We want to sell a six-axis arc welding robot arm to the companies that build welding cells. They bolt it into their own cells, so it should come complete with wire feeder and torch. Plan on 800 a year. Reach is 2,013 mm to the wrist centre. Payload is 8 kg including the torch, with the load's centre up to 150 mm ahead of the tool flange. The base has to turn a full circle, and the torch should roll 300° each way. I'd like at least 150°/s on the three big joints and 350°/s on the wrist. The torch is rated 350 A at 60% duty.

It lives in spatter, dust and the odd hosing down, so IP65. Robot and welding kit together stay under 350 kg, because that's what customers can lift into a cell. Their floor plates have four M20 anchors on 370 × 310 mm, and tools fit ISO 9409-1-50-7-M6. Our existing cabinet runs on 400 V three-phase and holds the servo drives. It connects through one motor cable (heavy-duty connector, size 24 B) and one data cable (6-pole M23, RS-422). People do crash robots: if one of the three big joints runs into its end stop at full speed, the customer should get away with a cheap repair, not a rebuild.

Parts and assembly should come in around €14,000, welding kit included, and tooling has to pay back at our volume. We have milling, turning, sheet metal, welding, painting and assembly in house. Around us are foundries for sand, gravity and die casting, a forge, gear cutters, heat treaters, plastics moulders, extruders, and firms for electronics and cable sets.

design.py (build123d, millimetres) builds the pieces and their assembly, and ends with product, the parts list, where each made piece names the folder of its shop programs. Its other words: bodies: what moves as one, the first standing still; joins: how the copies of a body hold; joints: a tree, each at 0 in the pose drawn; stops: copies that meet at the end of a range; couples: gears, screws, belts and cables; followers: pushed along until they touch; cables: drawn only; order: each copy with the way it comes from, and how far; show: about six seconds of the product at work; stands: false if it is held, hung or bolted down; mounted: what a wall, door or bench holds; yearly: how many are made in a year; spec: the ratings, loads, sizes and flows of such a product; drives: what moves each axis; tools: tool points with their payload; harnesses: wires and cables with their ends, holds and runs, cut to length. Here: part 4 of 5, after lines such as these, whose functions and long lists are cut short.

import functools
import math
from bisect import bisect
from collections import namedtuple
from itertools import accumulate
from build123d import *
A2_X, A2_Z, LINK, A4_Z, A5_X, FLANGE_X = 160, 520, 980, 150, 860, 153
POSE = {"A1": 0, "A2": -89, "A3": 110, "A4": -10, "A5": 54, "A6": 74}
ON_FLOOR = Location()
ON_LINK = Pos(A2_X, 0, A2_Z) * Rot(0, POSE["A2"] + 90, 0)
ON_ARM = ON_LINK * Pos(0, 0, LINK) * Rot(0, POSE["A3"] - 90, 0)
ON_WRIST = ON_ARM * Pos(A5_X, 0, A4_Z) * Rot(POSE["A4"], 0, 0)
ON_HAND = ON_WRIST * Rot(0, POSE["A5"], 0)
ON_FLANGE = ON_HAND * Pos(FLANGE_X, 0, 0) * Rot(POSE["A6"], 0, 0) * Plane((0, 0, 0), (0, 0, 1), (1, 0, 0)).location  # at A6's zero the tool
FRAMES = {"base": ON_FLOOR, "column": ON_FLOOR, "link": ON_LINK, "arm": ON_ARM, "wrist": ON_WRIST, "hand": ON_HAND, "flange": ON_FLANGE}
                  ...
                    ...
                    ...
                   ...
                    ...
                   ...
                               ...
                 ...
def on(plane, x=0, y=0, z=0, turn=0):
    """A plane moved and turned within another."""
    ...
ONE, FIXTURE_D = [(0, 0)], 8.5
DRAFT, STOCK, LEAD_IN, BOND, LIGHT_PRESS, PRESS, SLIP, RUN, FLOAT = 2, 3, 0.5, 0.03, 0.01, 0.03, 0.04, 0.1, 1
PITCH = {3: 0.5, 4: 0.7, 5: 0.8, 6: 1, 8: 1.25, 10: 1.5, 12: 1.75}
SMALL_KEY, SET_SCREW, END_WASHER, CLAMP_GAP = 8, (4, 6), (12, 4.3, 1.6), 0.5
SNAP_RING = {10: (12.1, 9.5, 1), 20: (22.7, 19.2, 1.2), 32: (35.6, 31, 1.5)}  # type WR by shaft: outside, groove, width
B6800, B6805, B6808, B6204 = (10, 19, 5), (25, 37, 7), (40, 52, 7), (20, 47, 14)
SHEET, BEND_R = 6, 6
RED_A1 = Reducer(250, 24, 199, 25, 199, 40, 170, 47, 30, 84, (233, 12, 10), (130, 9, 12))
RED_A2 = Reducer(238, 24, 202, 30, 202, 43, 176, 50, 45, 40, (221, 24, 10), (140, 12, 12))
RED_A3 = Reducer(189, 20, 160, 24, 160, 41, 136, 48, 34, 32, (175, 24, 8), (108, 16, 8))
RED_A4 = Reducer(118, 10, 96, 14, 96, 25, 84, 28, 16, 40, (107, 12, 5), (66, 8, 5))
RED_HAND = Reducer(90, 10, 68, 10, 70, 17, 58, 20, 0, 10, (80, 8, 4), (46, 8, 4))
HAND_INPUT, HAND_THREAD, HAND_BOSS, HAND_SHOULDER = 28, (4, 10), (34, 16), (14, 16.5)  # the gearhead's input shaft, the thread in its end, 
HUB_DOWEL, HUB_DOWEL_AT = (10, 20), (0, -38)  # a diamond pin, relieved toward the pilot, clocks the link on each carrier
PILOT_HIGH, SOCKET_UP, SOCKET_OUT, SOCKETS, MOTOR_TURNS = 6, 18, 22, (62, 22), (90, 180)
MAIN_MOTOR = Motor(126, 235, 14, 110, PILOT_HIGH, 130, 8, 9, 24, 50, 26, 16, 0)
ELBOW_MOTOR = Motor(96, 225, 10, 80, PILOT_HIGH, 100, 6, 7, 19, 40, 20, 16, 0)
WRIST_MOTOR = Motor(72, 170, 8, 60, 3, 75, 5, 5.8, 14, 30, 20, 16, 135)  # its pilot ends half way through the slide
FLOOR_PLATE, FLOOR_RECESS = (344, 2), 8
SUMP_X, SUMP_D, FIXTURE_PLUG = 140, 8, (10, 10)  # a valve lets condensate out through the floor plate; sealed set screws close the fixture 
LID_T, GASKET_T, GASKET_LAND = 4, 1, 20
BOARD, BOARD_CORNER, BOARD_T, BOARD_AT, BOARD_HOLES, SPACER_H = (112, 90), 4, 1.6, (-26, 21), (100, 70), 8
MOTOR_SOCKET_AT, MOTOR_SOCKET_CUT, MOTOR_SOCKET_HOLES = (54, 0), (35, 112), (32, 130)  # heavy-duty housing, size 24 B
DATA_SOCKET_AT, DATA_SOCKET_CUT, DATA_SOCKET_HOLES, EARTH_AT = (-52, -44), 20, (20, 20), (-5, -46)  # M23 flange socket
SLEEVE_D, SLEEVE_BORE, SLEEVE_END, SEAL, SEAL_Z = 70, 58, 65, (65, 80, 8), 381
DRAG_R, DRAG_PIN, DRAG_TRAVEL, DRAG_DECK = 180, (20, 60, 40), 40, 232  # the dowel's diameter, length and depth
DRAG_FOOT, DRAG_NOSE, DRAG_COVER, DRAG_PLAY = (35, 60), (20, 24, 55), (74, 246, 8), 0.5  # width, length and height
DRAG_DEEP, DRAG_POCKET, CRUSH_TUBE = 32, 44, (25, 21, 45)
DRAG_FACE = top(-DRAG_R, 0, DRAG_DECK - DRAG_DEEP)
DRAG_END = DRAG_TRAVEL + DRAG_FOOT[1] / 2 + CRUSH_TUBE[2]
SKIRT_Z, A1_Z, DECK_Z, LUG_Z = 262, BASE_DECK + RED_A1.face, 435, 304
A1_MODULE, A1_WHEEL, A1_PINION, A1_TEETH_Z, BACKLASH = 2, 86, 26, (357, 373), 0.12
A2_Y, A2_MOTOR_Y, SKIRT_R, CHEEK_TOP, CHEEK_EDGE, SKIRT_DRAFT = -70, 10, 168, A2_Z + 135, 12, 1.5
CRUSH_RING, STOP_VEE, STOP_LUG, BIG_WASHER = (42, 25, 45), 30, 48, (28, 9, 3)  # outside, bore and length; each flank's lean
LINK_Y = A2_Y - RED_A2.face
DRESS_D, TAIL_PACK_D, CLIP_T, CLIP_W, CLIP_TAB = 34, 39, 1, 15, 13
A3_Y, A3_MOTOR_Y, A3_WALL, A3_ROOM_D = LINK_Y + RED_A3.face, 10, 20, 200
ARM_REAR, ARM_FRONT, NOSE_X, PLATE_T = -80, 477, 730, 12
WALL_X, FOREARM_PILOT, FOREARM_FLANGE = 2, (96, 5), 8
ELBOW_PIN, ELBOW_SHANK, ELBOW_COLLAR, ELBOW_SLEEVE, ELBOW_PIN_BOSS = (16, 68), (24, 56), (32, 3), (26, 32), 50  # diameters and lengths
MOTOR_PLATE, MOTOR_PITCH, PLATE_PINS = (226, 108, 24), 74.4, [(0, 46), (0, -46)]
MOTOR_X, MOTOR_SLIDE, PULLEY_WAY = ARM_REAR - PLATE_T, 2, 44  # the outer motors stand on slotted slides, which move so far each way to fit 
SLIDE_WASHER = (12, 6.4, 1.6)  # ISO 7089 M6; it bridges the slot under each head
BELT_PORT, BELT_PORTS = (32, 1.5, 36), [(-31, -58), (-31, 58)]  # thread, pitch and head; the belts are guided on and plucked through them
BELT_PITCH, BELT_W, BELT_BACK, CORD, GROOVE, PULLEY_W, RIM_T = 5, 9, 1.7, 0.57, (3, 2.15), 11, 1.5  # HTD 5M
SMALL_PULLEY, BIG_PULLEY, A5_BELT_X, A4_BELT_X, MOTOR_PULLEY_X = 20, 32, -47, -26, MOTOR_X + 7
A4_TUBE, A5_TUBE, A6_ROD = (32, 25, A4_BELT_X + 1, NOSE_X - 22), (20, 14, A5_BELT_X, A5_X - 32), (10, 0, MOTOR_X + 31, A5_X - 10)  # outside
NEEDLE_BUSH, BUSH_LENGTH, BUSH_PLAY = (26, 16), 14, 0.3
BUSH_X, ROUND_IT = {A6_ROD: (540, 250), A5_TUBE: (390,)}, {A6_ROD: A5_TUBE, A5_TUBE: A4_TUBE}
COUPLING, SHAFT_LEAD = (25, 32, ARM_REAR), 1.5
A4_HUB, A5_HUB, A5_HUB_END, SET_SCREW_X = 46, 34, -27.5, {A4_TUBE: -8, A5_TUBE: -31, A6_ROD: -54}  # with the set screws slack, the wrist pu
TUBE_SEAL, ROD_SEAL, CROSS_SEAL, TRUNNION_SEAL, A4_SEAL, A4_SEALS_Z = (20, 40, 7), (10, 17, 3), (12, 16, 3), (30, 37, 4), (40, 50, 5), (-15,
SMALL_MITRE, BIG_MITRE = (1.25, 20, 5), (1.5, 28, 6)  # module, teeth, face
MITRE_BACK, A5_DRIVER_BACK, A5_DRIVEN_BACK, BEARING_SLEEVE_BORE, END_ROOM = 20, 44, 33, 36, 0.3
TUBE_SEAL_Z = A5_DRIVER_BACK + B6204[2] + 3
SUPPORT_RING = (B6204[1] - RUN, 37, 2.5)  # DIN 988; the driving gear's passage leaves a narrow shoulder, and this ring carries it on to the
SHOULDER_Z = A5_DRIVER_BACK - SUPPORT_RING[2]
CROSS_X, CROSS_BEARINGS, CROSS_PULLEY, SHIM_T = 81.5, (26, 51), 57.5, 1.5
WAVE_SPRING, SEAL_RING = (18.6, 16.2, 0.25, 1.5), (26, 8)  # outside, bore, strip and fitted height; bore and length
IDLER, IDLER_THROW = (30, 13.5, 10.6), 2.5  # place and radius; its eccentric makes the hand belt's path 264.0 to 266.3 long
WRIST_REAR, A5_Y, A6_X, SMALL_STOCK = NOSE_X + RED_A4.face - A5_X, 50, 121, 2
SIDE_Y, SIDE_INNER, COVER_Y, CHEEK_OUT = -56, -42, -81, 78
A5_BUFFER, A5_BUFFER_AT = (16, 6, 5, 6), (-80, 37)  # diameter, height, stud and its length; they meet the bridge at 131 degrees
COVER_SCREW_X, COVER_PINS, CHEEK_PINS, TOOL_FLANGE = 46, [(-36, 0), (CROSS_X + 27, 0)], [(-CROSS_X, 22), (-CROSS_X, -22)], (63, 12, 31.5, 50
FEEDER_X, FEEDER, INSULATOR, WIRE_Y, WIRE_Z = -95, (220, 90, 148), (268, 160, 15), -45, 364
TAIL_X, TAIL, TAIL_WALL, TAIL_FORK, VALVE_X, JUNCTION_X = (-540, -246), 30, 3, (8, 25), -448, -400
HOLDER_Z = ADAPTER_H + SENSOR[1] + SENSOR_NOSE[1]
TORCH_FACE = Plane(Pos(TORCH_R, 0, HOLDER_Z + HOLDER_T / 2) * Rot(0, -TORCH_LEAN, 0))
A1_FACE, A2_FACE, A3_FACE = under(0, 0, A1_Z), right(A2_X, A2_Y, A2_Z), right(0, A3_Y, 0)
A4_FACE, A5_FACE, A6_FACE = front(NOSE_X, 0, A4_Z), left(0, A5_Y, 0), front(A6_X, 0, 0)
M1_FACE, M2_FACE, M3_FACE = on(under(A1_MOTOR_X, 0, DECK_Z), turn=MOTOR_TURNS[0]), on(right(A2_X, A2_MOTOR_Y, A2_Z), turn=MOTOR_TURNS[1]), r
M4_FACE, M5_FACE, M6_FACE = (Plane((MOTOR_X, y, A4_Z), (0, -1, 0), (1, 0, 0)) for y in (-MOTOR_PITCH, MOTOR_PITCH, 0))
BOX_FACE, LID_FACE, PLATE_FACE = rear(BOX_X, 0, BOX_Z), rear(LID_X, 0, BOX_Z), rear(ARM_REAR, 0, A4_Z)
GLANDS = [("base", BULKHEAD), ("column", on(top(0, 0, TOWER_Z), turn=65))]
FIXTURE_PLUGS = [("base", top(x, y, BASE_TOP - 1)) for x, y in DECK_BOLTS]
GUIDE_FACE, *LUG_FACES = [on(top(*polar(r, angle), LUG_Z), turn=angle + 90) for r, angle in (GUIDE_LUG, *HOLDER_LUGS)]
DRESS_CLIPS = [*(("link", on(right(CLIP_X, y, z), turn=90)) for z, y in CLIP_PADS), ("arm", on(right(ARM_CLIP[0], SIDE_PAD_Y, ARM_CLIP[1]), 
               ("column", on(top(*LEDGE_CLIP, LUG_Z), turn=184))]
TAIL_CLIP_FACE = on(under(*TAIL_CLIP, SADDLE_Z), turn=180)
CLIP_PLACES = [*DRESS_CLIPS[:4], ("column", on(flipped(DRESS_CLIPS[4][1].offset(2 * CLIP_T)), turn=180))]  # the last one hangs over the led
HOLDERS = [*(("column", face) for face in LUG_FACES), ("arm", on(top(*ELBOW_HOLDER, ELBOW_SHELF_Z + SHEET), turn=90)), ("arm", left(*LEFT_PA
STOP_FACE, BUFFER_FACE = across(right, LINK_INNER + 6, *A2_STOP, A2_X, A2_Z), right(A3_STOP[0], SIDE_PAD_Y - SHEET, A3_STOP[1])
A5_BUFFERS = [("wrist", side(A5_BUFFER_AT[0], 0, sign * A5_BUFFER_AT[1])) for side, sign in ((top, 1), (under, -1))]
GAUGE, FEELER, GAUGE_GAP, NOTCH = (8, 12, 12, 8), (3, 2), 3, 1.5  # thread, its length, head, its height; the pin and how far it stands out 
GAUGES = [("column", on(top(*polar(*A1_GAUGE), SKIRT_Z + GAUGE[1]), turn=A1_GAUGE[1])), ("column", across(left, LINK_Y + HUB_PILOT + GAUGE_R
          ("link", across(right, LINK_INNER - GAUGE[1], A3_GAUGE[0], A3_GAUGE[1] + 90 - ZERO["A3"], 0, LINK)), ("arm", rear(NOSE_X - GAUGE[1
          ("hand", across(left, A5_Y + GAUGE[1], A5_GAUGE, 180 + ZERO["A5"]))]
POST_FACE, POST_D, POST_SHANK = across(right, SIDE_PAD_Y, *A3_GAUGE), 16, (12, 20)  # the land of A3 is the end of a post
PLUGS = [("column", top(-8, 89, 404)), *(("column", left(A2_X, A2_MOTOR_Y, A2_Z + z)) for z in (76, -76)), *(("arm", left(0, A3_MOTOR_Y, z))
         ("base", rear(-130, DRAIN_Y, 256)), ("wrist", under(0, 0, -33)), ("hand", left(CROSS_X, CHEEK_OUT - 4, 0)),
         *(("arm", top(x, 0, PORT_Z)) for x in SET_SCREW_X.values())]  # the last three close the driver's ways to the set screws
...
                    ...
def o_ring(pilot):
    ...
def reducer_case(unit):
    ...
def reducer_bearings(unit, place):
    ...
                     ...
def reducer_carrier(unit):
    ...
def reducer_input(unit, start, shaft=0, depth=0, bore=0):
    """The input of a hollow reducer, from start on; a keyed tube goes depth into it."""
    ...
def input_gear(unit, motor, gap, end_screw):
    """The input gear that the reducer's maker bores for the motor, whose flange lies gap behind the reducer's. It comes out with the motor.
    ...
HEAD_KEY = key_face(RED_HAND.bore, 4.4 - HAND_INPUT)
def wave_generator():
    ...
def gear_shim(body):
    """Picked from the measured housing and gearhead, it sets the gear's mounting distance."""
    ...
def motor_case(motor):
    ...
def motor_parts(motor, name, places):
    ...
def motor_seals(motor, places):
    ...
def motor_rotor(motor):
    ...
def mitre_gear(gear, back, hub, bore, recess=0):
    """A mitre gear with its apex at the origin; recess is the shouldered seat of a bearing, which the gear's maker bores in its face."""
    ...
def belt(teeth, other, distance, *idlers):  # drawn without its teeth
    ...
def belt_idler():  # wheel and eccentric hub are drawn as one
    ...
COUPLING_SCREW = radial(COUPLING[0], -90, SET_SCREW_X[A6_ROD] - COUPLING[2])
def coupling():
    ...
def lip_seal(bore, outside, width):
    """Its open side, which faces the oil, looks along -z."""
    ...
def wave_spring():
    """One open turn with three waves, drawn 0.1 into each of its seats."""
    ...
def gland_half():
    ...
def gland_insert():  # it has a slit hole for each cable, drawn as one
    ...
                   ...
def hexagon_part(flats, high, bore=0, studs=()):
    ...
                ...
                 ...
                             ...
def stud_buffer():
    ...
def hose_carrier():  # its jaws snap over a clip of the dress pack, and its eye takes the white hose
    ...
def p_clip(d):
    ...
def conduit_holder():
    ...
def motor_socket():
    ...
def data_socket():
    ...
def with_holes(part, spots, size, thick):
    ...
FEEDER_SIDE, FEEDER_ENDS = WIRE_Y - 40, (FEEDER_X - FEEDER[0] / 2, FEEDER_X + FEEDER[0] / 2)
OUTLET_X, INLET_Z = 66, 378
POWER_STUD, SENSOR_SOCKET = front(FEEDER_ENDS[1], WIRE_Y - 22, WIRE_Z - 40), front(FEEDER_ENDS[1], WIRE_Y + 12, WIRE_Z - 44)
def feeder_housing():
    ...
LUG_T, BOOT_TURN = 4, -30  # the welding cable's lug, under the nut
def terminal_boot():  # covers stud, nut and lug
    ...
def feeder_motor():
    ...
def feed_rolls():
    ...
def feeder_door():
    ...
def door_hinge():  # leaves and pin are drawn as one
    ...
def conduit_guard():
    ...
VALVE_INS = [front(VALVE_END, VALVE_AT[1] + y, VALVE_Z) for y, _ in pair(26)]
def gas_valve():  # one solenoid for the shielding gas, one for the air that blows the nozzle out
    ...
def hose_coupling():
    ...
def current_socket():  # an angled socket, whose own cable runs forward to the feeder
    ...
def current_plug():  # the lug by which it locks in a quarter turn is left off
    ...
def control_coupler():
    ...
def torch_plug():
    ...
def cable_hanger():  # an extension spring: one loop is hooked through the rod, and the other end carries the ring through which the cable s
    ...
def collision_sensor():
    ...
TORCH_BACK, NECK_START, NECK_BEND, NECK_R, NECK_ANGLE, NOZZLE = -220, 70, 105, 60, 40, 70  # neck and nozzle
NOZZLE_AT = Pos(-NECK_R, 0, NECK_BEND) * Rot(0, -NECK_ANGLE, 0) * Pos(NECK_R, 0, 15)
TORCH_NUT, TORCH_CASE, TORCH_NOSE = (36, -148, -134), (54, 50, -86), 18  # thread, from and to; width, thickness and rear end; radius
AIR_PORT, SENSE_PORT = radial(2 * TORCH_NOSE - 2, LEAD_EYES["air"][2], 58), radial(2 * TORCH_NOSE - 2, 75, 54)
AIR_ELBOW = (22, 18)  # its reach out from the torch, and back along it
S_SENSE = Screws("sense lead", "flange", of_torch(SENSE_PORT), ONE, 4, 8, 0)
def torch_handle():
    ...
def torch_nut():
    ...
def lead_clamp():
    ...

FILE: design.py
def air_elbow():
    out, back = AIR_ELBOW
    with BuildPart() as elbow:
        spun(closed([(3, -6), (3, 0), (6, 0), (6, 6), (4.5, 6), (4.5, out)]))
        spun(closed([(6, -6, 4), (6, back - 3), (4.5, back - 3), (4.5, back - 1.5), (6, back - 1.5), (6, back)]), rear(0, 0, out))
    return elbow.part


def torch_neck():
    with BuildPart() as neck:
        with BuildLine(Plane.XZ) as path:
            Line((0, NECK_START), (0, NECK_BEND))
            JernArc((0, NECK_BEND), (0, 1), NECK_R, NECK_ANGLE)
            Line(polar(NECK_R, NECK_ANGLE, -NECK_R, NECK_BEND), (NOZZLE_AT.position.X, NOZZLE_AT.position.Z))
        with BuildSketch(top(0, 0, NECK_START)):
            Circle(9)
            Circle(3, mode=Mode.SUBTRACT)
        sweep(path=path.line)
    return neck.part


def torch_nozzle():
    with BuildPart() as nozzle:
        spun([(0.7, 0), (12, 0), (12, 45), (9, NOZZLE), (7.5, NOZZLE), (9.5, 45), (9.5, 12), (4, 12), (4, 58), (2.5, NOZZLE - 2), (0.7, NOZZLE - 2)])
    return nozzle.part


# ---- Places
def placed(body, face=Plane.XY): return FRAMES[body] * face.location
def screws(size, length): return [placed(s.body, s.face) * Pos(x, y) * screw(size, length) for s in SCREWS if (s.size, s.length) == (size, length) for x, y in s.spots]
def up(z): return Pos(0, 0, z)
def bush_places(shaft): return [placed("arm", front(x, 0, A4_Z)) for x in BUSH_X[shaft]]
def bush_rings(shaft): return [place * up(BUSH_LENGTH / 2) * o_ring(ROUND_IT[shaft][1]) for place in bush_places(shaft)]
def snap_rings(shaft): return [SHAFTS[shaft] * up(z) * snap_ring(*SNAP_RING[shaft[0]]) for z in SHAFT_RINGS[shaft]]


AT_A1, AT_A2, AT_A3, AT_A4, AT_A5, AT_A6 = map(placed, ("column", "column", "arm", "arm", "wrist", "hand"), (A1_FACE, A2_FACE, A3_FACE, A4_FACE, A5_FACE, A6_FACE))
MAIN_MOTORS, ELBOW_MOTORS = [placed("column", M1_FACE), placed("column", M2_FACE)], [placed("arm", M3_FACE)]
WRIST_MOTORS = [placed("arm", face) for face in (M4_FACE, M5_FACE, M6_FACE)]
MAIN_ROTORS = [place * Rot(0, 0, -turn) for place, turn in zip(MAIN_MOTORS, MOTOR_TURNS)]
ROLLED = Rot(0, 0, POSE["A4"])
AT_A4_TUBE, AT_A5_TUBE, AT_A6_SHAFT = placed("arm", on(rear(A5_X, 0, A4_Z), turn=180)), placed("wrist", on(rear(0, 0, 0), turn=180)), placed("wrist", rear(0, 0, 0))
CROSS_SHAFTS = [FRAMES[body] for body in CROSS_FACES]
AT_6800 = [place * up(z) for place in CROSS_SHAFTS for z in CROSS_BEARINGS] + [AT_A6_SHAFT * up(MITRE_BACK + SHIM_T)]
AT_6805, AT_6204 = CROSS_SHAFTS[0] * up(-SIDE_Y - B6805[2]), AT_A5_TUBE * up(A5_DRIVER_BACK)
AT_A4_PULLEY, AT_6808 = (placed("arm", front(x, 0, A4_Z)) for x in (A4_BELT_X, WALL_X))
AT_A5_PULLEY, AT_COUPLING = placed("arm", front(A5_BELT_X, 0, A4_Z)) * ROLLED, WRIST_MOTORS[2] * ROLLED * up(COUPLING[2] - MOTOR_X)
SET_SCREWS = [place * radial(shaft[0], angle, SET_SCREW_X[shaft] - x0).offset(SET_SCREW[1]).location for place, shaft, x0, angles in (
    (AT_A4_PULLEY, A4_TUBE, A4_BELT_X, SET_SCREW_ANGLES), (AT_A5_PULLEY, A5_TUBE, A5_BELT_X, SET_SCREW_ANGLES), (AT_COUPLING, A6_ROD, COUPLING[2], [-90])) for angle in angles]
SHAFTS = {A6_ROD: AT_A6_SHAFT, A5_TUBE: AT_A5_TUBE, A4_TUBE: AT_A4_TUBE}
AT_TORCH = placed("flange", TORCH_FACE)
SMALL_KEYS = [place * key_face(B6800[0], z).location for place in CROSS_SHAFTS for z in CROSS_KEYS] + [place * key_face(shaft[0], z).location for shaft, place in SHAFTS.items() for z in shaft_keys(shaft)]
HEAD_INPUTS = (AT_A5, AT_A6 * Rot(0, 0, 180))
SMALL_KEYS += [place * HEAD_KEY.location for place in HEAD_INPUTS]
HAND_PINS = [placed("hand", on(face, x, y, -6)) for face, spots in ((right(0, SIDE_Y, 0), COVER_PINS), (A5_FACE, CHEEK_PINS)) for x, y in spots]
BIG_PINS = [placed("arm", on(PLATE_FACE, x, y, -9)) for x, y in PLATE_PINS] + [placed("flange", top(TOOL_FLANGE[3] / 2, 0, -8))]


if __name__ == "__main__":
    cross_shaft, hand_pulley, pulley_washer, bearing_spacer = make_cross_shaft(), make_hand_pulley(), make_pulley_washer(), make_bearing_spacer()
    crush_tube, motor_slide, shaft_guide_bush, spring = make_crush_tube(), make_motor_slide(), make_shaft_guide_bush(), wave_spring()
    gauge, plug = hexagon_part(GAUGE[2] - 1, GAUGE[3] - 3, studs=[(GAUGE[0], -GAUGE[1], 0), (9, 0, GAUGE[3]), (FEELER[0], -GAUGE[1] - FEELER[1], 0)]), oil_plug()
    assembly = Compound(children=[
        ON_FLOOR * make_base_frame(),  # Base frame-1
        S_FLOOR.face.location * up(-FLOOR_PLATE[1]) * make_floor_plate(),  # Floor plate-1
        BOX_FACE.location * make_connector_box(),  # Connector box-1
        LID_FACE.location * up(-GASKET_T) * make_lid_gasket(),  # Lid gasket-1
        LID_FACE.location * make_interface_plate(),  # Interface plate-1
        BOARD_FACE.location * make_resolver_board(),  # Resolver board-1
        ON_FLOOR * make_cable_sleeve(),  # Cable sleeve-1
        ON_FLOOR * make_cable_liner(),  # Cable liner-1
        ON_FLOOR * make_rotating_column(),  # Rotating column-1
        MAIN_ROTORS[0] * make_a1_pinion(),  # A1 pinion-1
        STOP_FACE.location * make_crush_ring(),  # Crush ring-1
        placed("arm", BUFFER_FACE) * make_elbow_stop_pin(),  # Elbow stop pin-1
        placed("arm", POST_FACE) * make_zero_post(),  # Zero post-1
        DRAG_FACE.location * make_trailing_stop(),  # Trailing stop-1
        *[side(-DRAG_R, y, DRAG_FACE.origin.Z + CRUSH_TUBE[0] / 2).location * crush_tube for side, y in ((left, -DRAG_END), (right, DRAG_END))],  # Crush tube
        S_DRAG.face.location * up(-DRAG_COVER[2]) * make_stop_cover(),  # Stop cover-1
        placed("link", S_A2_HUB.face) * up(-SHEET) * make_pressure_ring(),  # Pressure ring-1
        placed("link", S_A3_HUB.face) * up(-SHEET) * make_elbow_pressure_ring(),  # Elbow pressure ring-1
        *[placed("arm", on(PLATE_FACE, turn=turn)) * motor_slide for turn in (0, 180)],  # Motor slide
        GUIDE_FACE.location * make_conduit_guide(),  # Conduit guide-1
        GUIDE_FACE.location * make_guide_cap(),  # Guide cap-1
        ON_LINK * make_link_arm(),  # Link arm-1
        ON_ARM * make_arm_housing(),  # Arm housing-1
        ON_ARM * make_elbow_bracket(),  # Elbow bracket-1
        ON_ARM * make_forearm(),  # Forearm-1
        placed("arm", PLATE_FACE) * make_motor_plate(),  # Motor plate-1
        WRIST_MOTORS[0] * up(MOTOR_PULLEY_X - MOTOR_X) * make_a4_motor_pulley(),  # A4 motor pulley-1
        WRIST_MOTORS[1] * up(MOTOR_PULLEY_X - MOTOR_X) * make_a5_motor_pulley(),  # A5 motor pulley-1
        AT_A4_PULLEY * make_a4_tube_pulley(),  # A4 tube pulley-1
        AT_A5_PULLEY * make_a5_tube_pulley(),  # A5 tube pulley-1
        AT_A4_TUBE * make_a4_tube(),  # A4 tube-1
        AT_A5_TUBE * make_a5_tube(),  # A5 tube-1
        AT_A6_SHAFT * make_a6_shaft(),  # A6 shaft-1
        *[place * shaft_guide_bush for place in bush_places(A6_ROD)],  # Shaft guide bush
        bush_places(A5_TUBE)[0] * make_tube_guide_bush(),  # Tube guide bush-1
        ON_WRIST * make_wrist_body(),  # Wrist body-1
        CROSS_SHAFTS[0] * make_seal_ring(),  # Seal ring-1
        AT_A5_TUBE * make_bearing_sleeve(),  # Bearing sleeve-1
        ON_HAND * make_tilt_housing(),  # Tilt housing-1
        ON_HAND * make_tilt_cheek(),  # Tilt cheek-1
        ON_HAND * make_belt_cover(),  # Belt cover-1
        *[place * cross_shaft for place in CROSS_SHAFTS],  # Cross shaft
        *[place * bearing_spacer for place in CROSS_SHAFTS],  # Bearing spacer
        *[place * hand_pulley for place in CROSS_SHAFTS],  # Hand pulley
        *[place * up(CROSS_END) * pulley_washer for place in CROSS_SHAFTS],  # Pulley washer
        ON_FLANGE * make_tool_flange(),  # Tool flange-1
        ON_FLANGE * make_torch_adapter(),  # Torch adapter-1
        ON_FLANGE * make_torch_holder(),  # Torch holder-1
        ON_ARM * make_feeder_bracket(),  # Feeder bracket-1
        ON_ARM * make_insulating_plate(),  # Insulating plate-1
        ON_ARM * make_tail_bar(),  # Tail bar-1
        placed("arm", ROD_BLOCK_FACE) * make_rod_block(),  # Rod block-1
        ON_ARM * make_support_rod(),  # Support rod-1
        AT_A1 * reducer_case(RED_A1),  # A1 reducer case-1
        *reducer_bearings(RED_A1, AT_A1),  # A1 reducer bearing
        AT_A1 * reducer_carrier(RED_A1),  # A1 reducer carrier-1
        AT_A1 * reducer_input(RED_A1, A1_Z - A1_TEETH_Z[0], bore=SLEEVE_D + 2),  # A1 reducer input-1
        AT_A2 * reducer_case(RED_A2),  # A2 reducer case-1
        *reducer_bearings(RED_A2, AT_A2),  # A2 reducer bearing
        placed("link", right(0, A2_Y, 0)) * reducer_carrier(RED_A2),  # A2 reducer carrier-1
        MAIN_ROTORS[1] * input_gear(RED_A2, MAIN_MOTOR, A2_MOTOR_Y - A2_Y, S_SHAFT_ENDS["A2 rotor"]),  # A2 reducer input-1
        AT_A3 * reducer_case(RED_A3),  # A3 reducer case-1
        *reducer_bearings(RED_A3, AT_A3),  # A3 reducer bearing
        placed("link", right(0, A3_Y, LINK)) * reducer_carrier(RED_A3),  # A3 reducer carrier-1
        ELBOW_MOTORS[0] * input_gear(RED_A3, ELBOW_MOTOR, A3_MOTOR_Y - A3_Y, S_SHAFT_ENDS["A3 rotor"]),  # A3 reducer input-1
        AT_A4 * reducer_case(RED_A4),  # A4 reducer case-1
        *reducer_bearings(RED_A4, AT_A4),  # A4 reducer bearing
        AT_A4 * ROLLED * reducer_carrier(RED_A4),  # A4 reducer carrier-1
        AT_A4 * reducer_input(RED_A4, A4_TUBE[3] - NOSE_X - 14, A4_TUBE[0], 14, A4_TUBE[1]),  # A4 reducer input-1
        *[place * reducer_case(RED_HAND) for place in (AT_A5, AT_A6)],  # Wrist reducer case
        *reducer_bearings(RED_HAND, AT_A5) + reducer_bearings(RED_HAND, AT_A6),  # Wrist reducer bearing
        *[place * reducer_carrier(RED_HAND) for place in (placed("hand", A5_FACE), ON_FLANGE * up(A6_X - FLANGE_X))],  # Wrist reducer carrier
        *[place * wave_generator() for place in HEAD_INPUTS],  # Wrist reducer input
        *[place * motor_case(MAIN_MOTOR) for place in MAIN_MOTORS],  # Main motor case
        *[place * motor_rotor(MAIN_MOTOR) for place in MAIN_ROTORS],  # Main motor rotor
        *motor_parts(MAIN_MOTOR, "stator", MAIN_MOTORS),  # Main motor stator
        *motor_parts(MAIN_MOTOR, "brake", MAIN_MOTORS),  # Main motor brake
        *motor_parts(MAIN_MOTOR, "resolver", MAIN_MOTORS),  # Main motor resolver
        *motor_parts(MAIN_MOTOR, "bearing", MAIN_MOTORS),  # Main motor bearing
        *[place * motor_case(ELBOW_MOTOR) for place in ELBOW_MOTORS],  # Elbow motor case
        *[place * motor_rotor(ELBOW_MOTOR) for place in ELBOW_MOTORS],  # Elbow motor rotor
        *motor_parts(ELBOW_MOTOR, "stator", ELBOW_MOTORS),  # Elbow motor stator
        *motor_parts(ELBOW_MOTOR, "brake", ELBOW_MOTORS),  # Elbow motor brake
        *motor_parts(ELBOW_MOTOR, "resolver", ELBOW_MOTORS),  # Elbow motor resolver
        *motor_parts(ELBOW_MOTOR, "bearing", ELBOW_MOTORS),  # Elbow motor bearing
        *[place * motor_case(WRIST_MOTOR) for place in WRIST_MOTORS],  # Wrist motor case
        *[place * motor_rotor(WRIST_MOTOR) for place in (*WRIST_MOTORS[:2], WRIST_MOTORS[2] * ROLLED)],  # Wrist motor rotor
        *motor_parts(WRIST_MOTOR, "stator", WRIST_MOTORS),  # Wrist motor stator
        *motor_parts(WRIST_MOTOR, "brake", WRIST_MOTORS),  # Wrist motor brake
        *motor_parts(WRIST_MOTOR, "resolver", WRIST_MOTORS),  # Wrist motor resolver
        *motor_parts(WRIST_MOTOR, "bearing", WRIST_MOTORS),  # Wrist motor bearing
        AT_A1 * up(o_ring_z(RED_A1)) * o_ring(RED_A1.spigot),  # A1 reducer O-ring-1
        AT_A2 * up(o_ring_z(RED_A2)) * o_ring(RED_A2.spigot),  # A2 reducer O-ring-1
        AT_A3 * up(o_ring_z(RED_A3)) * o_ring(RED_A3.spigot),  # A3 reducer O-ring-1
        AT_A4 * up(o_ring_z(RED_A4)) * o_ring(RED_A4.spigot),  # A4 reducer O-ring-1
        *[place * up(o_ring_z(RED_HAND)) * o_ring(RED_HAND.spigot) for place in (AT_A5, AT_A6)],  # Wrist reducer O-ring
        *[place * up(PILOT_HIGH / 2) * o_ring(MAIN_MOTOR.pilot) for place in MAIN_MOTORS],  # Main motor O-ring
        *[place * up(PILOT_HIGH / 2) * o_ring(ELBOW_MOTOR.pilot) for place in ELBOW_MOTORS],  # Elbow motor O-ring
        up(SEAL_Z) * lip_seal(*SEAL),  # Lip seal-1
        *motor_seals(MAIN_MOTOR, MAIN_MOTORS),  # Main motor seal
        *motor_seals(ELBOW_MOTOR, ELBOW_MOTORS),  # Elbow motor seal
        *motor_seals(WRIST_MOTOR, WRIST_MOTORS),  # Wrist motor seal
        *[AT_A4 * face.location * lip_seal(*A4_SEAL) for face in (under(0, 0, A4_SEALS_Z[0] + A4_SEAL[2]), top(0, 0, A4_SEALS_Z[1]))],  # A4 reducer seal
        AT_A5_TUBE * up(TUBE_SEAL_Z) * lip_seal(*TUBE_SEAL),  # A5 tube seal-1
        AT_A5_TUBE * up(A5_X - A5_TUBE[3] - ROD_SEAL[2]) * lip_seal(*ROD_SEAL),  # A6 shaft seal-1
        *[place * up(CROSS_BEARINGS[1] - CROSS_SEAL[2] - 2) * lip_seal(*CROSS_SEAL) for place in CROSS_SHAFTS],  # Cross shaft seal
        AT_6805 * up(-TRUNNION_SEAL[2] - 1) * lip_seal(*TRUNNION_SEAL),  # Trunnion seal-1
        gear_shim("A5 input"),  # A5 gear shim-1
        gear_shim("A6 input"),  # A6 gear shim-1
        *[placed(body, s.face) * up(-END_WASHER[2]) * tube(*END_WASHER) for body, s in S_MITRES.items()],  # Gear washer
        *snap_rings(A4_TUBE),  # Snap ring 32
        *snap_rings(A5_TUBE),  # Snap ring 20
        *snap_rings(A6_ROD),  # Snap ring 10
        *[place * set_screw(*SET_SCREW) for place in SET_SCREWS],  # Set screw
        *[placed(*spot) * set_screw(*FIXTURE_PLUG) for spot in FIXTURE_PLUGS],  # Fixture plug
        *[place * mitre_gear(SMALL_MITRE, MITRE_BACK, 17, 10) for place in (*CROSS_SHAFTS, AT_A6_SHAFT, placed("A6 input"))],  # A6 mitre gear
        AT_A5_TUBE * mitre_gear(BIG_MITRE, A5_DRIVER_BACK, 28, A5_TUBE[0], B6800[1] - LIGHT_PRESS),  # A5 driving mitre gear-1
        placed("A5 input") * mitre_gear(BIG_MITRE, A5_DRIVEN_BACK, 22, RED_HAND.bore),  # A5 driven mitre gear-1

        *[placed("arm", on(front(x + 1, 0, A4_Z), turn=turn)) * belt(BIG_PULLEY, SMALL_PULLEY, MOTOR_PITCH) for x, turn in ((A4_BELT_X, 180), (A5_BELT_X, 0))],  # Motor belt
        placed("hand", right(0, 1 + BELT_W - CROSS_END, 0)) * belt(SMALL_PULLEY, SMALL_PULLEY, CROSS_X, IDLER),  # Hand belt-1
        ON_HAND * belt_idler(),  # Belt idler-1
        AT_COUPLING * coupling(),  # Coupling-1
        *[place * inner_ring(*B6800) for place in AT_6800],  # Bearing 6800 inner
        *[place * outer_ring(*B6800) for place in AT_6800],  # Bearing 6800 outer
        AT_6805 * inner_ring(*B6805),  # Bearing 6805 inner-1
        AT_6805 * outer_ring(*B6805),  # Bearing 6805 outer-1
        AT_6204 * inner_ring(*B6204),  # Bearing 6204 inner-1
        AT_6204 * outer_ring(*B6204),  # Bearing 6204 outer-1
        AT_A5_TUBE * up(SHOULDER_Z) * tube(*SUPPORT_RING),  # Support ring-1
        AT_6808 * inner_ring(*B6808),  # Bearing 6808 inner-1
        AT_6808 * outer_ring(*B6808),  # Bearing 6808 outer-1
        *bush_rings(A6_ROD),  # Shaft guide O-ring
        *bush_rings(A5_TUBE),  # Tube guide O-ring
        placed("arm", front(A4_TUBE[2], 0, A4_Z)) * tube(NEEDLE_BUSH[0] + PRESS, A5_TUBE[0] + SLIP, NEEDLE_BUSH[1]),  # Tube bush-1
        *[place * up(CROSS_BEARINGS[1] - WAVE_SPRING[3]) * spring for place in CROSS_SHAFTS],  # Wave spring
        *[place * up(z) * tube(12.8, B6800[0] + RUN, SHIM_T) for place, z in zip((*CROSS_SHAFTS, AT_A6_SHAFT), (-SIDE_Y, -SIDE_Y, MITRE_BACK))],  # Shim ring
        placed("A1 rotor") * up(MAIN_MOTOR.reach) * tube(*BIG_WASHER),  # Washer M8-1
        STOP_FACE.location * up(CRUSH_RING[2]) * tube(*BIG_WASHER),  # Stop washer-1
        *[placed(body) * up(WRIST_MOTOR.reach) * tube(18, 5.5, 2) for body in ("A4 rotor", "A5 rotor")],  # Shaft end washer
        *[on(LID_FACE, x, y, -GASKET_T).location * tube(10, 5.3, GASKET_T) for x, y in S_LID.spots],  # Gasket washer
        *[placed("arm", on(S_SLIDES.face, x, y, -SLIDE_WASHER[2])) * tube(*SLIDE_WASHER) for x, y in S_SLIDES.spots],  # Slide washer
        *[place * parallel_key(A6_ROD[0], SMALL_KEY) for place in SMALL_KEYS],  # Key 3x3
        *[place * dowel(4, 12) for place in HAND_PINS],  # Dowel 4x12
        *[place * dowel(6, 16) for place in BIG_PINS],  # Dowel 6x16
        *[placed("link", on(right(0, LINK_Y, z), *HUB_DOWEL_AT, -HUB_DOWEL[1] / 2)) * diamond_pin(*HUB_DOWEL) for z in (0, LINK)],  # Dowel 10x20
        Pos(DRAG_R, 0, SKIRT_Z + DRAG_PIN[2] - DRAG_PIN[1]) * dowel(*DRAG_PIN[:2]),  # Dowel 20x60-1
        placed("arm", BUFFER_FACE) * up(ELBOW_PIN[1] - ELBOW_SLEEVE[1]) * tube(ELBOW_SLEEVE[0], ELBOW_PIN[0] + RUN, ELBOW_SLEEVE[1]),  # Stop buffer-1
        *[placed(*spot) * stud_buffer() for spot in A5_BUFFERS],  # A5 buffer
        *[placed(*spot) * port_plug() for spot in PORTS],  # Belt port plug
        *[placed(*spot) * gauge for spot in GAUGES],  # Gauge cartridge
        *[placed(*spot) * plug for spot in PLUGS],  # Oil plug
        *[placed(*spot) * conduit_holder() for spot in HOLDERS],  # Conduit holder
        *[placed(*spot) * Rot(0, 0, turn) * gland_half() for spot in GLANDS for turn in (0, 180)],  # Gland half
        *[placed(*spot) * gland_insert() for spot in GLANDS],  # Gland insert
        under(SUMP_X, 0, FLOOR_RECESS).location * drain_valve(),  # Drain valve-1
        *[placed(*spot) * p_clip(DRESS_D) for spot in CLIP_PLACES],  # Dress pack clip
        *[placed(*spot) * hose_carrier() for spot in CLIP_PLACES],  # Hose carrier
        on(LID_FACE, *MOTOR_SOCKET_AT, LID_T).location * with_holes(motor_socket(), S_MOTOR_SOCKET.spots, 4, S_MOTOR_SOCKET.grip),  # Motor socket-1
        on(LID_FACE, *DATA_SOCKET_AT, LID_T).location * with_holes(data_socket(), S_DATA_SOCKET.spots, 3, 3),  # Data socket-1
        *[on(BOARD_FACE, x, y, -SPACER_H - LID_T).location * tube(4.2, 3, SPACER_H + LID_T) for x, y in S_BOARD.spots],  # Board spacer
        on(LID_FACE, *EARTH_AT, LID_T).location * hexagon_part(10, 5.2, 6),  # Earth nut-1
        ON_ARM * feeder_housing(),  # Wire feeder-1
        placed("arm", POWER_STUD.offset(8 + LUG_T)) * hexagon_part(16, 8.4, 10),  # Power nut-1
        placed("arm", on(POWER_STUD, turn=BOOT_TURN)) * terminal_boot(),  # Terminal boot-1
        ON_ARM * feeder_door(),  # Feeder door-1
        *[placed("arm", on(WINDOW_FACE, x, -DOOR_DROP - DOOR[1] / 2)) * door_hinge() for x, _ in pair(HINGE_PITCH)],  # Door hinge
        ON_ARM * feed_rolls(),  # Feed rolls-1
        ON_ARM * feeder_motor(),  # Feeder motor-1
        ON_ARM * conduit_guard(),  # Wire conduit guard-1
        ON_ARM * gas_valve(),  # Gas valve-1
        *[placed("arm", port) * hose_coupling() for port in VALVE_INS],  # Hose coupling
        ON_ARM * current_socket(),  # Current socket-1
        ON_ARM * current_plug(),  # Current plug-1
        placed("arm", TAIL_CLIP_FACE) * p_clip(TAIL_PACK_D),  # Tail clip-1
        ON_ARM * control_coupler(),  # Control coupler-1
        ON_ARM * torch_plug(),  # Torch plug-1
        ON_ARM * cable_hanger(),  # Cable hanger-1
        ON_FLANGE * collision_sensor(),  # Collision sensor-1
        AT_TORCH * torch_handle(),  # Torch handle-1
        AT_TORCH * torch_nut(),  # Torch nut-1
        AT_TORCH * lead_clamp(),  # Torch lead clamp-1
        AT_TORCH * AIR_PORT.location * air_elbow(),  # Air elbow-1
        AT_TORCH * torch_neck(),  # Torch neck-1
        AT_TORCH * NOZZLE_AT * torch_nozzle(),  # Torch nozzle-1
        *screws(3, 6),  # Screw M3x6
        *screws(4, 8),  # Screw M4x8
        *screws(4, 10),  # Screw M4x10
        *screws(4, 12),  # Screw M4x12
        *screws(4, 16),  # Screw M4x16
        *screws(4, 20),  # Screw M4x20
        *screws(5, 10),  # Screw M5x10
        *screws(5, 12),  # Screw M5x12
        *screws(5, 16),  # Screw M5x16
        *screws(5, 20),  # Screw M5x20
        *screws(5, 25),  # Screw M5x25
        *screws(5, 30),  # Screw M5x30
        *screws(5, 40),  # Screw M5x40
        *screws(5, 55),  # Screw M5x55
        *screws(6, 8),  # Screw M6x8
        *screws(6, 10),  # Screw M6x10
        *screws(6, 12),  # Screw M6x12
        *screws(6, 14),  # Screw M6x14
        *screws(6, 16),  # Screw M6x16
        *screws(6, 20),  # Screw M6x20
        *screws(6, 22),  # Screw M6x22
        *screws(6, 25),  # Screw M6x25
        *screws(6, 30),  # Screw M6x30
        *screws(8, 16),  # Screw M8x16
        *screws(8, 20),  # Screw M8x20
        *screws(8, 25),  # Screw M8x25
        *screws(8, 35),  # Screw M8x35
        *screws(8, 40),  # Screw M8x40
        *screws(8, 60),  # Screw M8x60
        *screws(10, 40),  # Screw M10x40
        *screws(12, 40),  # Screw M12x40
    ])


# ---- The product
def point(body, *p): return [round(v, 3) for v in (FRAMES[body] * Pos(*p)).position]
def way(body, *v): return [round(b - a, 6) for a, b in zip(FRAMES[body].position, (FRAMES[body] * Pos(Vector(*v).normalized())).position)]
def copies(piece, *numbers): return [f"{piece}-{n}" for n in numbers]
def on_body(piece, spots, body): return [f"{piece}-{k + 1}" for k, spot in enumerate(spots) if spot[0] == body]
def stator_side(motor, n): return [f"{motor} {part}-{n}" for part in ("case", "stator", "brake", "resolver", "seal")] + copies(f"{motor} bearing", 2 * n - 1, 2 * n)
def case_side(reducer, n=1): return [f"{reducer} case-{n}"] + copies(f"{reducer} bearing", *((n,) if reducer == "Wrist reducer" else (1, 2)))
def gland(n): return [f"Gland insert-{n}", *copies("Gland half", 2 * n - 1, 2 * n)]
def rings(bearing, n=1): return [f"Bearing {bearing} inner-{n}", f"Bearing {bearing} outer-{n}"]


ORANGE, BLACK = "#e8561c paint", "black paint"
IRON, CAST_ALLOY, ALLOY, MILD, SHAFTING = "ductile iron", "aluminium A356", "aluminium 6061-T6", "mild steel S235", "hardened shaft steel"
STRONG, TEMPERED = "structural steel S355", "alloy steel 42CrMo4"
# A356 is solution treated and aged to T6 before machining; 42CrMo4 is bought quenched and tempered
MADE = {
    "Base frame": (IRON, BLACK), "Floor plate": (MILD, "zinc steel"), "Connector box": (CAST_ALLOY, BLACK), "Lid gasket": ("foam", "black rubber"), "Interface plate": (MILD, "zinc steel"), "Resolver board": ("FR4", "green"),
    "Cable liner": ("PA6", "white plastic"), "Crush ring": (STRONG, ORANGE), "Bearing sleeve": (ALLOY, "aluminium"), "Elbow stop pin": (TEMPERED, ORANGE), "Zero post": (TEMPERED, "blackened steel"),
    "Trailing stop": (TEMPERED, "blackened steel"), "Stop cover": (STRONG, BLACK), "Crush tube": (MILD, "zinc steel"), "Pressure ring": (TEMPERED, ORANGE), "Motor slide": (MILD, BLACK),
    "Elbow pressure ring": (TEMPERED, ORANGE), "Shaft guide bush": ("sintered bronze", "bronze"), "Tube guide bush": ("sintered bronze", "bronze"), "Seal ring": ("bearing steel 100Cr6", "steel"),
    "Cable sleeve": ("steel C45", "blackened steel"), "Guide cap": ("PA6", "black plastic"), "Rotating column": (IRON, ORANGE), "A1 pinion": ("case-hardening steel 16MnCr5", "steel"),
    "Conduit guide": ("PA6", "black plastic"), "Link arm": (CAST_ALLOY, ORANGE), "Arm housing": (CAST_ALLOY, ORANGE), "Elbow bracket": (MILD, "zinc steel"), "Forearm": (CAST_ALLOY, ORANGE),
    "Motor plate": (ALLOY, BLACK), "A4 motor pulley": (ALLOY, "aluminium"), "A5 motor pulley": (ALLOY, "aluminium"), "A4 tube pulley": (ALLOY, "aluminium"), "A5 tube pulley": (ALLOY, "aluminium"),
    "A4 tube": (SHAFTING, "steel"), "A5 tube": (SHAFTING, "steel"), "A6 shaft": (SHAFTING, "steel"), "Wrist body": (CAST_ALLOY, ORANGE), "Tilt housing": (CAST_ALLOY, ORANGE),
    "Tilt cheek": (CAST_ALLOY, ORANGE), "Belt cover": (CAST_ALLOY, ORANGE), "Cross shaft": (TEMPERED, "steel"), "Bearing spacer": ("bearing steel 100Cr6", "steel"),
    "Hand pulley": (ALLOY, "aluminium"), "Pulley washer": ("stainless steel 304", "stainless steel"), "Tool flange": (TEMPERED, "steel"), "Torch adapter": (ALLOY, "aluminium"),
    "Torch holder": (CAST_ALLOY, BLACK), "Feeder bracket": (STRONG, BLACK), "Insulating plate": ("PA6", "white plastic"), "Tail bar": (STRONG, BLACK), "Rod block": (ALLOY, BLACK), "Support rod": (TEMPERED, BLACK)}
REDUCERS = {  # name as bought, ratio, grams of case, one bearing, carrier and input
    "A1 reducer": ("hollow cycloidal reducer size 120C, 36.75:1, 1176 N m, main bearings for 3900 N m, with centre gear and output seal", 36.75, (6800, 700, 11300, 3100)),
    "A2 reducer": ("cycloidal reducer size 160N, 145:1, 1600 N m, with input gear and output seal", 145, (7000, 650, 13800, 800)),
    "A3 reducer": ("cycloidal reducer size 80N, 129:1, 784 N m, with input gear and output seal", 129, (3300, 400, 5200, 500)),
    "A4 reducer": ("hollow cycloidal reducer size 110, 49:1, 120 N m, sealed and greased for life", 49, (850, 70, 1250, 350)),
    "Wrist reducer": ("strain wave reducer size 20 with input shaft, 50:1, 33 N m, sealed and greased for life", 50, (480, 40, 380, 120))}
MOTORS = {  # name as bought, grams of case, stator, rotor, brake, resolver and one bearing
    "Main motor": ("AC servo motor 126, 400 V 3 kW 10 N m, 24 V brake, resolver, oil-tight shaft seal", (3300, 4700, 2700, 1300, 120, 120)),
    "Elbow motor": ("AC servo motor 96, 400 V 1.5 kW 4.3 N m, 24 V brake, resolver, oil-tight shaft seal", (1700, 2500, 1400, 700, 110, 70)),
    "Wrist motor": ("AC servo motor 72, 400 V 0.6 kW 1 N m, 24 V brake, resolver, oil-tight shaft seal", (850, 1150, 560, 300, 100, 40))}


def bought(name, finish, material, grams, **more): return {"bought": name, "finish": finish, "material": material, "grams": grams, **more}
def thread(face, d, depth, spots=ONE, male=False, pitch=None): return [{"male": male, "d": d, "pitch": pitch or PITCH[d], "from": list(on(face, x, y).origin), "to": list(on(face, x, y, -depth).origin)} for x, y in spots]


PIECES = {name: {"folder": name.lower().replace(" ", "_"), "material": material, "finish": finish} for name, (material, finish) in MADE.items()}
for (name, (label, _, grams)), unit in zip(REDUCERS.items(), (RED_A1, RED_A2, RED_A3, RED_A4, RED_HAND)):
    PIECES |= {f"{name} {part}": bought(label, finish, "steel", mass) for part, finish, mass in zip(("case", "bearing", "carrier", "input"), (ORANGE, "chrome", "steel", "steel"), grams)}
    PIECES[f"{name} O-ring"] = {"bought": "ORING {:g}x{:g}".format(*o_ring_size(unit.spigot))}
    if unit is not RED_A4:
        PIECES[f"{name} carrier"]["threads"] = thread(top(0, 0, unit.face), unit.hub_ring[2], hub_depth(unit), hub_spots(unit))
PIECES["Wrist reducer input"]["threads"] = thread(under(0, 0, -HAND_INPUT), *HAND_THREAD)
for (name, (label, grams)), motor in zip(MOTORS.items(), (MAIN_MOTOR, ELBOW_MOTOR, WRIST_MOTOR)):
    PIECES |= {f"{name} {part}": bought(label, finish, "steel", mass) for part, finish, mass in zip(("case", "stator", "rotor", "brake", "resolver", "bearing"), (BLACK, "copper", "steel", "blackened steel", "brass", "chrome"), grams)}
    PIECES[f"{name} rotor"]["threads"] = thread(top(0, 0, motor.reach), motor.screw, 2.5 * motor.screw)
    PIECES[f"{name} seal"] = bought(label, "black rubber", "rubber FKM", 8)
    if motor is not WRIST_MOTOR:
        PIECES[f"{name} O-ring"] = {"bought": "ORING {:g}x{:g}".format(*o_ring_size(motor.pilot))}
PIECES |= {s.piece: {"bought": f"ISO4762 M{s.size}x{s.length}"} for s in SCREWS}
for s in (S_A2_CASE, S_A2_HUB, S_A3_CASE, S_A3_HUB, S_FOREARM, S_A6_CASE, S_STOP):  # the joints' screw rings are painted with the robot
    PIECES[s.piece]["finish"] = ORANGE
PIECES[S_LEAD_CLAMP.piece]["finish"] = "zinc steel"
PIECES |= {f"Bearing 6204 {side}": {"bought": "BEARING 6204"} for side in ("inner", "outer")}
PIECES |= {f"Bearing {size} {side}": bought(f"deep-groove ball bearing {size}-2RS", "steel", "steel", grams) for size, masses in ((6800, (1.8, 3.7)), (6805, (8, 14)), (6808, (12, 21))) for side, grams in zip(("inner", "outer"), masses)}
PIECES |= {name: bought("radial shaft seal {}x{}x{} FKM".format(*size), "black rubber", "rubber FKM", grams) for name, size, grams in (
    ("Lip seal", SEAL, 25), ("A5 tube seal", TUBE_SEAL, 12), ("A6 shaft seal", ROD_SEAL, 1), ("Cross shaft seal", CROSS_SEAL, 0.6), ("Trunnion seal", TRUNNION_SEAL, 3))}
PIECES |= {f"Snap ring {d}": bought(f"snap ring WR {d} for shafts", "blackened steel", "spring steel", grams, flexible=True) for d, grams in zip(SNAP_RING, (0.3, 1, 2.7))}
NECK_UNIT, DOOR_UNIT = "torch neck with contact tip and gas nozzle 350 A", "clear hinged cover for wire feeder"
GLAND_UNIT, CURRENT_UNIT = "split flange gland for 14 cables, with strain relief, IP66", "welding cable coupling EN 60974-12, 70 to 95 mm2: plug and angled socket"
PIECES |= {
    "A4 reducer seal": bought(REDUCERS["A4 reducer"][0], "black rubber", "rubber FKM", 6),
    "A5 gear shim": bought("shims DIN 988 10x16, 0.5 nominal", "steel", "steel", 0.5), "A6 gear shim": bought("shims DIN 988 10x16, 3 nominal", "steel", "steel", 3),
    "Support ring": bought("support ring DIN 988 S 37x47x2.5", "steel", "spring steel", 13),
    "Gear washer": bought("heavy washer DIN 7349 M4", "steel", "steel", 1.2), "Set screw": {"bought": "ISO4026 M{}x{}".format(*SET_SCREW)},
    "Dowel 10x20": bought("hardened diamond locating pin 10x20", "steel", "steel", 10), "Dowel 20x60": bought("hardened dowel ISO 8734 20x60", "steel", "steel", 146),
    "A5 buffer": bought("rubber stop buffer 16x6 with stud M5", "black rubber", "rubber", 4, threads=thread(Plane.XY, *A5_BUFFER[2:], male=True)),
    "Belt port plug": bought("blanking plug M32x1.5 with seal, IP68", "black plastic", "PA6", 9, threads=thread(Plane.XY, BELT_PORT[0], 8, male=True, pitch=BELT_PORT[1])),
    "Power nut": {"bought": "ISO4032 M10", "finish": "brass"}, "Terminal boot": bought("insulating boot for a 95 mm2 cable lug", "black rubber", "rubber", 14),
    "A6 mitre gear": bought("hardened mitre gear m1.25 z20, bore 10 with keyway", "blackened steel", "steel", 16),
    "A5 driving mitre gear": bought("hardened mitre gear m1.5 z28, bore 20 with keyway and bearing seat", "blackened steel", "steel", 80),
    "A5 driven mitre gear": bought("hardened mitre gear m1.5 z28, bore 10 with keyway", "blackened steel", "steel", 70),
    "Motor belt": bought("toothed belt HTD 280-5M-9", "black rubber", "rubber", 10), "Hand belt": bought("toothed belt HTD 265-5M-9", "black rubber", "rubber", 9),
    "Coupling": bought("sleeve coupling 14 to 10 with keyways", "blackened steel", "steel", 90, threads=thread(COUPLING_SCREW, SET_SCREW[0], (COUPLING[0] - A6_ROD[0]) / 2)),
    "Wave spring": bought("bearing preload wave spring for a 19 bore, 3 free, 25 N at 1.5", "steel", "spring steel", 0.13, flexible=True), "Shim ring": bought("support ring 10x13x1.5", "steel", "steel", 0.6),
    "Tube bush": bought("sealed drawn-cup needle bearing HK2016-2RS", "steel", "steel", 18), "Belt idler": bought("eccentric idler HTD 5M, 14 teeth", "aluminium", "steel", 20),
    "Washer M8": bought("washer ISO 7094 M8", "zinc steel", "steel", 13), "Stop washer": bought("washer ISO 7094 M8", ORANGE, "steel", 13),
    "Shaft end washer": bought("washer ISO 7094 M5", "zinc steel", "steel", 3.6), "Gasket washer": {"bought": "ISO7089 M5"}, "Slide washer": {"bought": "ISO7089 M6"},
    **{f"{name} guide O-ring": {"bought": "ORING {:g}x{:g}".format(*o_ring_size(shaft[1]))} for name, shaft in (("Shaft", A5_TUBE), ("Tube", A4_TUBE))},
    "Fixture plug": {"bought": "ISO4026 M{}x{}".format(*FIXTURE_PLUG), "finish": ORANGE}, "Drain valve": bought("duckbill drain valve for an 8 hole", "black rubber", "rubber NBR", 0.5),
    "Key 3x3": bought("parallel key DIN 6885 A 3x3x8", "steel", "steel", 0.5),
    "Dowel 4x12": {"bought": "ISO2338 4x12"}, "Dowel 6x16": {"bought": "ISO2338 6x16"}, "Board spacer": {"bought": f"STANDOFF M3x{SPACER_H + LID_T}"}, "Earth nut": {"bought": "ISO4032 M6"},
    "Stop buffer": bought("polyurethane sleeve 16x26x32", "#b8481c plastic", "rubber", 13),
    "Gauge cartridge": bought("zeroing gauge cartridge M8", "steel", "steel", 8, threads=thread(Plane.XY, *GAUGE[:2], male=True)),
    "Oil plug": bought("screw plug DIN 908 M10x1 with seal", "zinc steel", "steel", 7, threads=thread(Plane.XY, 10, 8, male=True, pitch=1)),
    "Conduit holder": bought("conduit clip NW29 with hinged lid", "black plastic", "PA6", 25),

    "Gland half": bought(GLAND_UNIT, "black plastic", "PA6-GF30", 25), "Gland insert": bought(GLAND_UNIT, "black rubber", "rubber NBR", 18),
    "Dress pack clip": bought(f"lined P-clip DIN 3016 {DRESS_D}x{CLIP_W}", "zinc steel", "steel", 18), "Hose carrier": bought("snap-on twin hose clip 36 / 6", "white plastic", "PA6", 2),
    "Motor socket": bought("heavy-duty panel socket size 24 B, EMC housing, six 8-pole modules 400 V 16 A", "grey paint", "aluminium", 340), "Data socket": bought("M23 flange socket, 6 poles", "nickel", "brass", 45),
    "Wire feeder": bought("robot wire feeder case with Euro socket, 24 V", "#2c3034 plastic", "PA6-GF30", 3600, threads=thread(rear(FEEDER_ENDS[0], WIRE_Y, INLET_Z), 14, 16, pitch=1.5) + thread(front(OUTLET_X + 12, WIRE_Y, WIRE_Z), 33, 16, male=True, pitch=2)
                          + thread(FEED_MOTOR_FACE, 4, 10, S_FEED_MOTOR.spots) + thread(FEED_PLATE_FACE, 4, 10, S_FEED_PLATE.spots) + thread(WINDOW_FACE, 4, 11, S_DOOR.spots)
                          + thread(S_HINGES.face.offset(-HINGE[2]), 3, 7, S_HINGES.spots) + thread(POWER_STUD.offset(26), 10, 18, male=True)),
    "Feeder door": bought(DOOR_UNIT, "clear", "PC", 95), "Door hinge": bought(DOOR_UNIT, "zinc steel", "steel", 13), "Feed rolls": bought("four-roll feed plate for 1.2 wire", "blackened steel", "steel", 600), "Feeder motor": bought("plug-on feeder drive 24 V 80 W", BLACK, "steel", 1900),
    "Wire conduit guard": bought("bend guard for wire conduit, M14x1.5", "black plastic", "PA6", 140, threads=thread(rear(FEEDER_ENDS[0], WIRE_Y, INLET_Z), 14, 12, male=True, pitch=1.5)),
    "Gas valve": bought("double solenoid valve for gas and air, 24 V 6 W", "black plastic", "brass", 450,
                        threads=thread(S_VALVE.face.offset(-TAIL_WALL), 5, 13, S_VALVE.spots) + [t for port in VALVE_INS for t in thread(port, 12, 10, pitch=1)]),
    "Hose coupling": bought("quick coupling NW5 with hose tail, M12x1", "brass", "brass", 50, threads=thread(Plane.XY, 12, 8, male=True, pitch=1)),
    "Current socket": bought(CURRENT_UNIT, "black plastic", "brass", 260), "Current plug": bought(CURRENT_UNIT, "#8c2028 rubber", "brass", 190),
    "Tail clip": bought(f"lined P-clip DIN 3016 {TAIL_PACK_D}x{CLIP_W}", "zinc steel", "steel", 22),
    "Control coupler": bought("feeder control socket box, 10 poles", "black plastic", "aluminium", 180, threads=thread(S_JUNCTION.face.offset(-TAIL_WALL), 5, 13, S_JUNCTION.spots)),
    "Torch plug": bought("Euro torch connector with cable sleeve", "#1c4f9c plastic", "brass", 330, threads=thread(rear(OUTLET_X, WIRE_Y, WIRE_Z), 33, 12, pitch=2)),
    "Cable hanger": bought("cable hanger: extension spring 1.2 x 17, 3 N + 0.1 N/mm, 400 travel, with hook and cable ring", "zinc steel", "spring steel", 32, flexible=True),
    "Collision sensor": bought("insulated torch collision sensor 24 V", BLACK, "aluminium", 620, threads=thread(top(0, 0, HOLDER_Z), 5, 14, S_TORCH_HOLDER.spots)),
    "Torch handle": bought("air-cooled MIG robot torch body 350 A, with blow-out port and nozzle sensing", "black plastic", "brass", 750, threads=thread(top(0, 0, NECK_START + 14), 18, 14, pitch=1)
                           + thread(top(0, 0, TORCH_NUT[2]), TORCH_NUT[0], 14, male=True, pitch=1.5) + thread(AIR_PORT, 6, 9) + thread(SENSE_PORT, S_SENSE.size, 9)),
    "Torch nut": bought("torch cable nut M36x1.5", "chrome", "brass", 80, threads=thread(top(0, 0, TORCH_NUT[2]), TORCH_NUT[0], 14, pitch=1.5)),
    "Torch lead clamp": bought("lead clamp for a 44 torch body", "black plastic", "PA6-GF30", 75, threads=thread(within(S_LEAD_CLAMP.face, TORCH_FACE).offset(-S_LEAD_CLAMP.grip), 6, 11, S_LEAD_CLAMP.spots)),
    "Air elbow": bought("push-in swivel elbow M6 for a 6 hose", "black plastic", "brass", 14, threads=thread(Plane.XY, 6, 6, male=True)),
    "Torch neck": bought(NECK_UNIT, "steel", "brass", 200, threads=thread(top(0, 0, NECK_START + 16), 18, 16, male=True, pitch=1)), "Torch nozzle": bought(NECK_UNIT, "copper", "copper", 110)}

BODIES = {
    "base": [], "trailing stop": ["Trailing stop-1"],
    "column": ["Rotating column-1", *gland(2), "Conduit guide-1", "Guide cap-1", "Lip seal-1", "Crush ring-1", "Stop washer-1", "Dowel 20x60-1", *case_side("A1 reducer"), *case_side("A2 reducer"), "A1 reducer O-ring-1", "A2 reducer O-ring-1",
               *stator_side("Main motor", 1), *stator_side("Main motor", 2), *copies("Main motor O-ring", 1, 2)],
    "link": ["Link arm-1", "A2 reducer carrier-1", "A3 reducer carrier-1", "Pressure ring-1", "Elbow pressure ring-1", *copies("Dowel 10x20", 1, 2)],
    "arm": ["Arm housing-1", "Forearm-1", "Motor plate-1", "Elbow bracket-1", "Stop buffer-1", *case_side("A3 reducer"), *case_side("A4 reducer"), "A3 reducer O-ring-1", "A4 reducer O-ring-1", *stator_side("Elbow motor", 1), "Elbow motor O-ring-1",
            *(name for n in (1, 2, 3) for name in stator_side("Wrist motor", n)), *copies("Motor belt", 1, 2), "Bearing 6808 outer-1", *copies("Dowel 6x16", 1, 2), "Feeder bracket-1", "Insulating plate-1", "Tail bar-1", "Rod block-1",
            "Support rod-1", "Wire feeder-1", "Feeder door-1", "Feed rolls-1", "Feeder motor-1", "Wire conduit guard-1", "Gas valve-1", "Control coupler-1", "Torch plug-1", "Cable hanger-1",
            "Elbow stop pin-1", "Zero post-1", *copies("Motor slide", 1, 2), *copies("Slide washer", *range(1, 9)), *copies("Belt port plug", 1, 2), "Power nut-1", "Terminal boot-1", "Current socket-1", "Current plug-1", "Tail clip-1", *copies("Hose coupling", 1, 2), *copies("Door hinge", 1, 2)],
    "wrist": ["Wrist body-1", "Bearing sleeve-1", "A4 reducer carrier-1", *case_side("Wrist reducer", 1), "Wrist reducer O-ring-1", "Bearing 6204 outer-1", "Support ring-1", "Bearing 6805 inner-1", *copies("Bearing 6800 outer", 1, 2),
              *copies("A4 reducer seal", 1, 2), "A5 tube seal-1", "Cross shaft seal-1", "Wave spring-1", "Seal ring-1", *copies("A5 buffer", 1, 2)],
    "hand": ["Tilt housing-1", "Cross shaft seal-2", "Wave spring-2", "Trunnion seal-1", "Tilt cheek-1", "Belt cover-1", "Wrist reducer carrier-1", *case_side("Wrist reducer", 2), "Wrist reducer O-ring-2", "Bearing 6805 outer-1", *copies("Bearing 6800 outer", 3, 4), "Hand belt-1", "Belt idler-1", *copies("Dowel 4x12", 1, 2, 3, 4)],
    "flange": ["Tool flange-1", "Wrist reducer carrier-2", "Dowel 6x16-3", "Torch adapter-1", "Collision sensor-1", "Torch holder-1", "Torch handle-1", "Torch nut-1", "Torch lead clamp-1", "Air elbow-1", "Torch neck-1", "Torch nozzle-1"],
    "A1 centre gear": ["A1 reducer input-1"], "A1 rotor": ["Main motor rotor-1", "A1 pinion-1", "Washer M8-1"],
    "A2 rotor": ["Main motor rotor-2", "A2 reducer input-1"], "A3 rotor": ["Elbow motor rotor-1", "A3 reducer input-1"],
    "A4 tube": ["A4 tube-1", "Tube bush-1", "Tube guide bush-1", "Tube guide O-ring-1", "A4 reducer input-1", "A4 tube pulley-1", "Bearing 6808 inner-1", "Snap ring 32-1", *copies("Key 3x3", 9, 10), *copies("Set screw", 1, 2)],
    "A4 rotor": ["Wrist motor rotor-1", "A4 motor pulley-1", "Shaft end washer-1"],
    "A5 input": ["Wrist reducer input-1", "A5 driven mitre gear-1", "A5 gear shim-1", "Gear washer-1", "Key 3x3-11"],
    "A5 tube": ["A5 tube-1", "A5 driving mitre gear-1", "A5 tube pulley-1", "Bearing 6204 inner-1", "Bearing 6800 outer-5", "A6 shaft seal-1", *copies("Key 3x3", 7, 8), *copies("Shaft guide bush", 1, 2),
                *copies("Shaft guide O-ring", 1, 2), *copies("Snap ring 20", 1, 2, 3, 4), *copies("Set screw", 3, 4)],
    "A5 rotor": ["Wrist motor rotor-2", "A5 motor pulley-1", "Shaft end washer-2"],
    "A6 input": ["Wrist reducer input-2", "A6 mitre gear-4", "A6 gear shim-1", "Gear washer-2", "Key 3x3-12"],
    **{body: [f"{piece}-{n}" for piece in ("Cross shaft", "A6 mitre gear", "Bearing spacer", "Shim ring", "Hand pulley", "Pulley washer")] + copies("Bearing 6800 inner", 2 * n - 1, 2 * n) + copies("Key 3x3", 2 * n - 1, 2 * n)
       for n, body in enumerate(CROSS_FACES, 1)},
    "A6 rotor": ["A6 shaft-1", "Wrist motor rotor-3", "Coupling-1", "A6 mitre gear-3", "Shim ring-3", "Bearing 6800 inner-5", *copies("Snap ring 10", 1, 2, 3, 4, 5), "Set screw-5", *copies("Key 3x3", 5, 6)]}
for body, names in BODIES.items():
    names += [name for s in SCREWS if s.body == body for name in s.copies]
    for piece, spots in (("Gauge cartridge", GAUGES), ("Oil plug", PLUGS), ("Fixture plug", FIXTURE_PLUGS), ("Conduit holder", HOLDERS), ("Dress pack clip", DRESS_CLIPS), ("Hose carrier", DRESS_CLIPS)):
        names += on_body(piece, spots, body)

# Keys, small dowels, board spacers and shaft seals are tight by their tolerance classes, and drawn at nominal size
# Hubs on motor shafts are shrunk on or bonded, and have a key and an end screw. The A6 motor's keyed shaft slides into its coupling, and the standing rings of the rear bearing and the cross shafts' outer ones slide in their seats.
PRESSED = {
    "Interface plate-1": copies("Board spacer", 1, 2, 3, 4), "Rotating column-1": ["Lip seal-1", "Dowel 20x60-1"], "Link arm-1": copies("Dowel 10x20", 1, 2),
    "Bearing sleeve-1": ["A5 tube seal-1"], "A4 tube pulley-1": ["Bearing 6808 inner-1"], "Wire feeder-1": ["Terminal boot-1"],
    "Wrist motor rotor-1": ["A4 motor pulley-1"], "Wrist motor rotor-2": ["A5 motor pulley-1"],
    "Arm housing-1": ["Zero post-1", *copies("Dowel 6x16", 1, 2)], "A5 driving mitre gear-1": ["Bearing 6800 outer-5", "A6 shaft seal-1"],
    "A4 tube-1": ["Tube bush-1", "Tube guide O-ring-1", *copies("Key 3x3", 9, 10)],
    "A5 tube-1": ["Bearing 6204 inner-1", *copies("Shaft guide O-ring", 1, 2), *copies("Key 3x3", 7, 8)],
    "A6 shaft-1": ["Bearing 6800 inner-5", *copies("Key 3x3", 5, 6)], "Wrist reducer input-1": ["Key 3x3-11"], "Wrist reducer input-2": ["Key 3x3-12"],
    **{f"Cross shaft-{n}": copies("Bearing 6800 inner", 2 * n - 1, 2 * n) + copies("Key 3x3", 2 * n - 1, 2 * n) + [f"Hand pulley-{n}"] for n in (1, 2)},
    "Wrist body-1": ["Cross shaft seal-1", "Bearing 6204 outer-1", "Bearing 6805 inner-1", "Bearing 6800 outer-1", "Seal ring-1"], "Floor plate-1": ["Drain valve-1"],
    "Tilt housing-1": ["Cross shaft seal-2", "Trunnion seal-1", "Bearing 6805 outer-1", "Bearing 6800 outer-3", *copies("Dowel 4x12", 1, 2, 3, 4)], "Tool flange-1": ["Dowel 6x16-3"]}
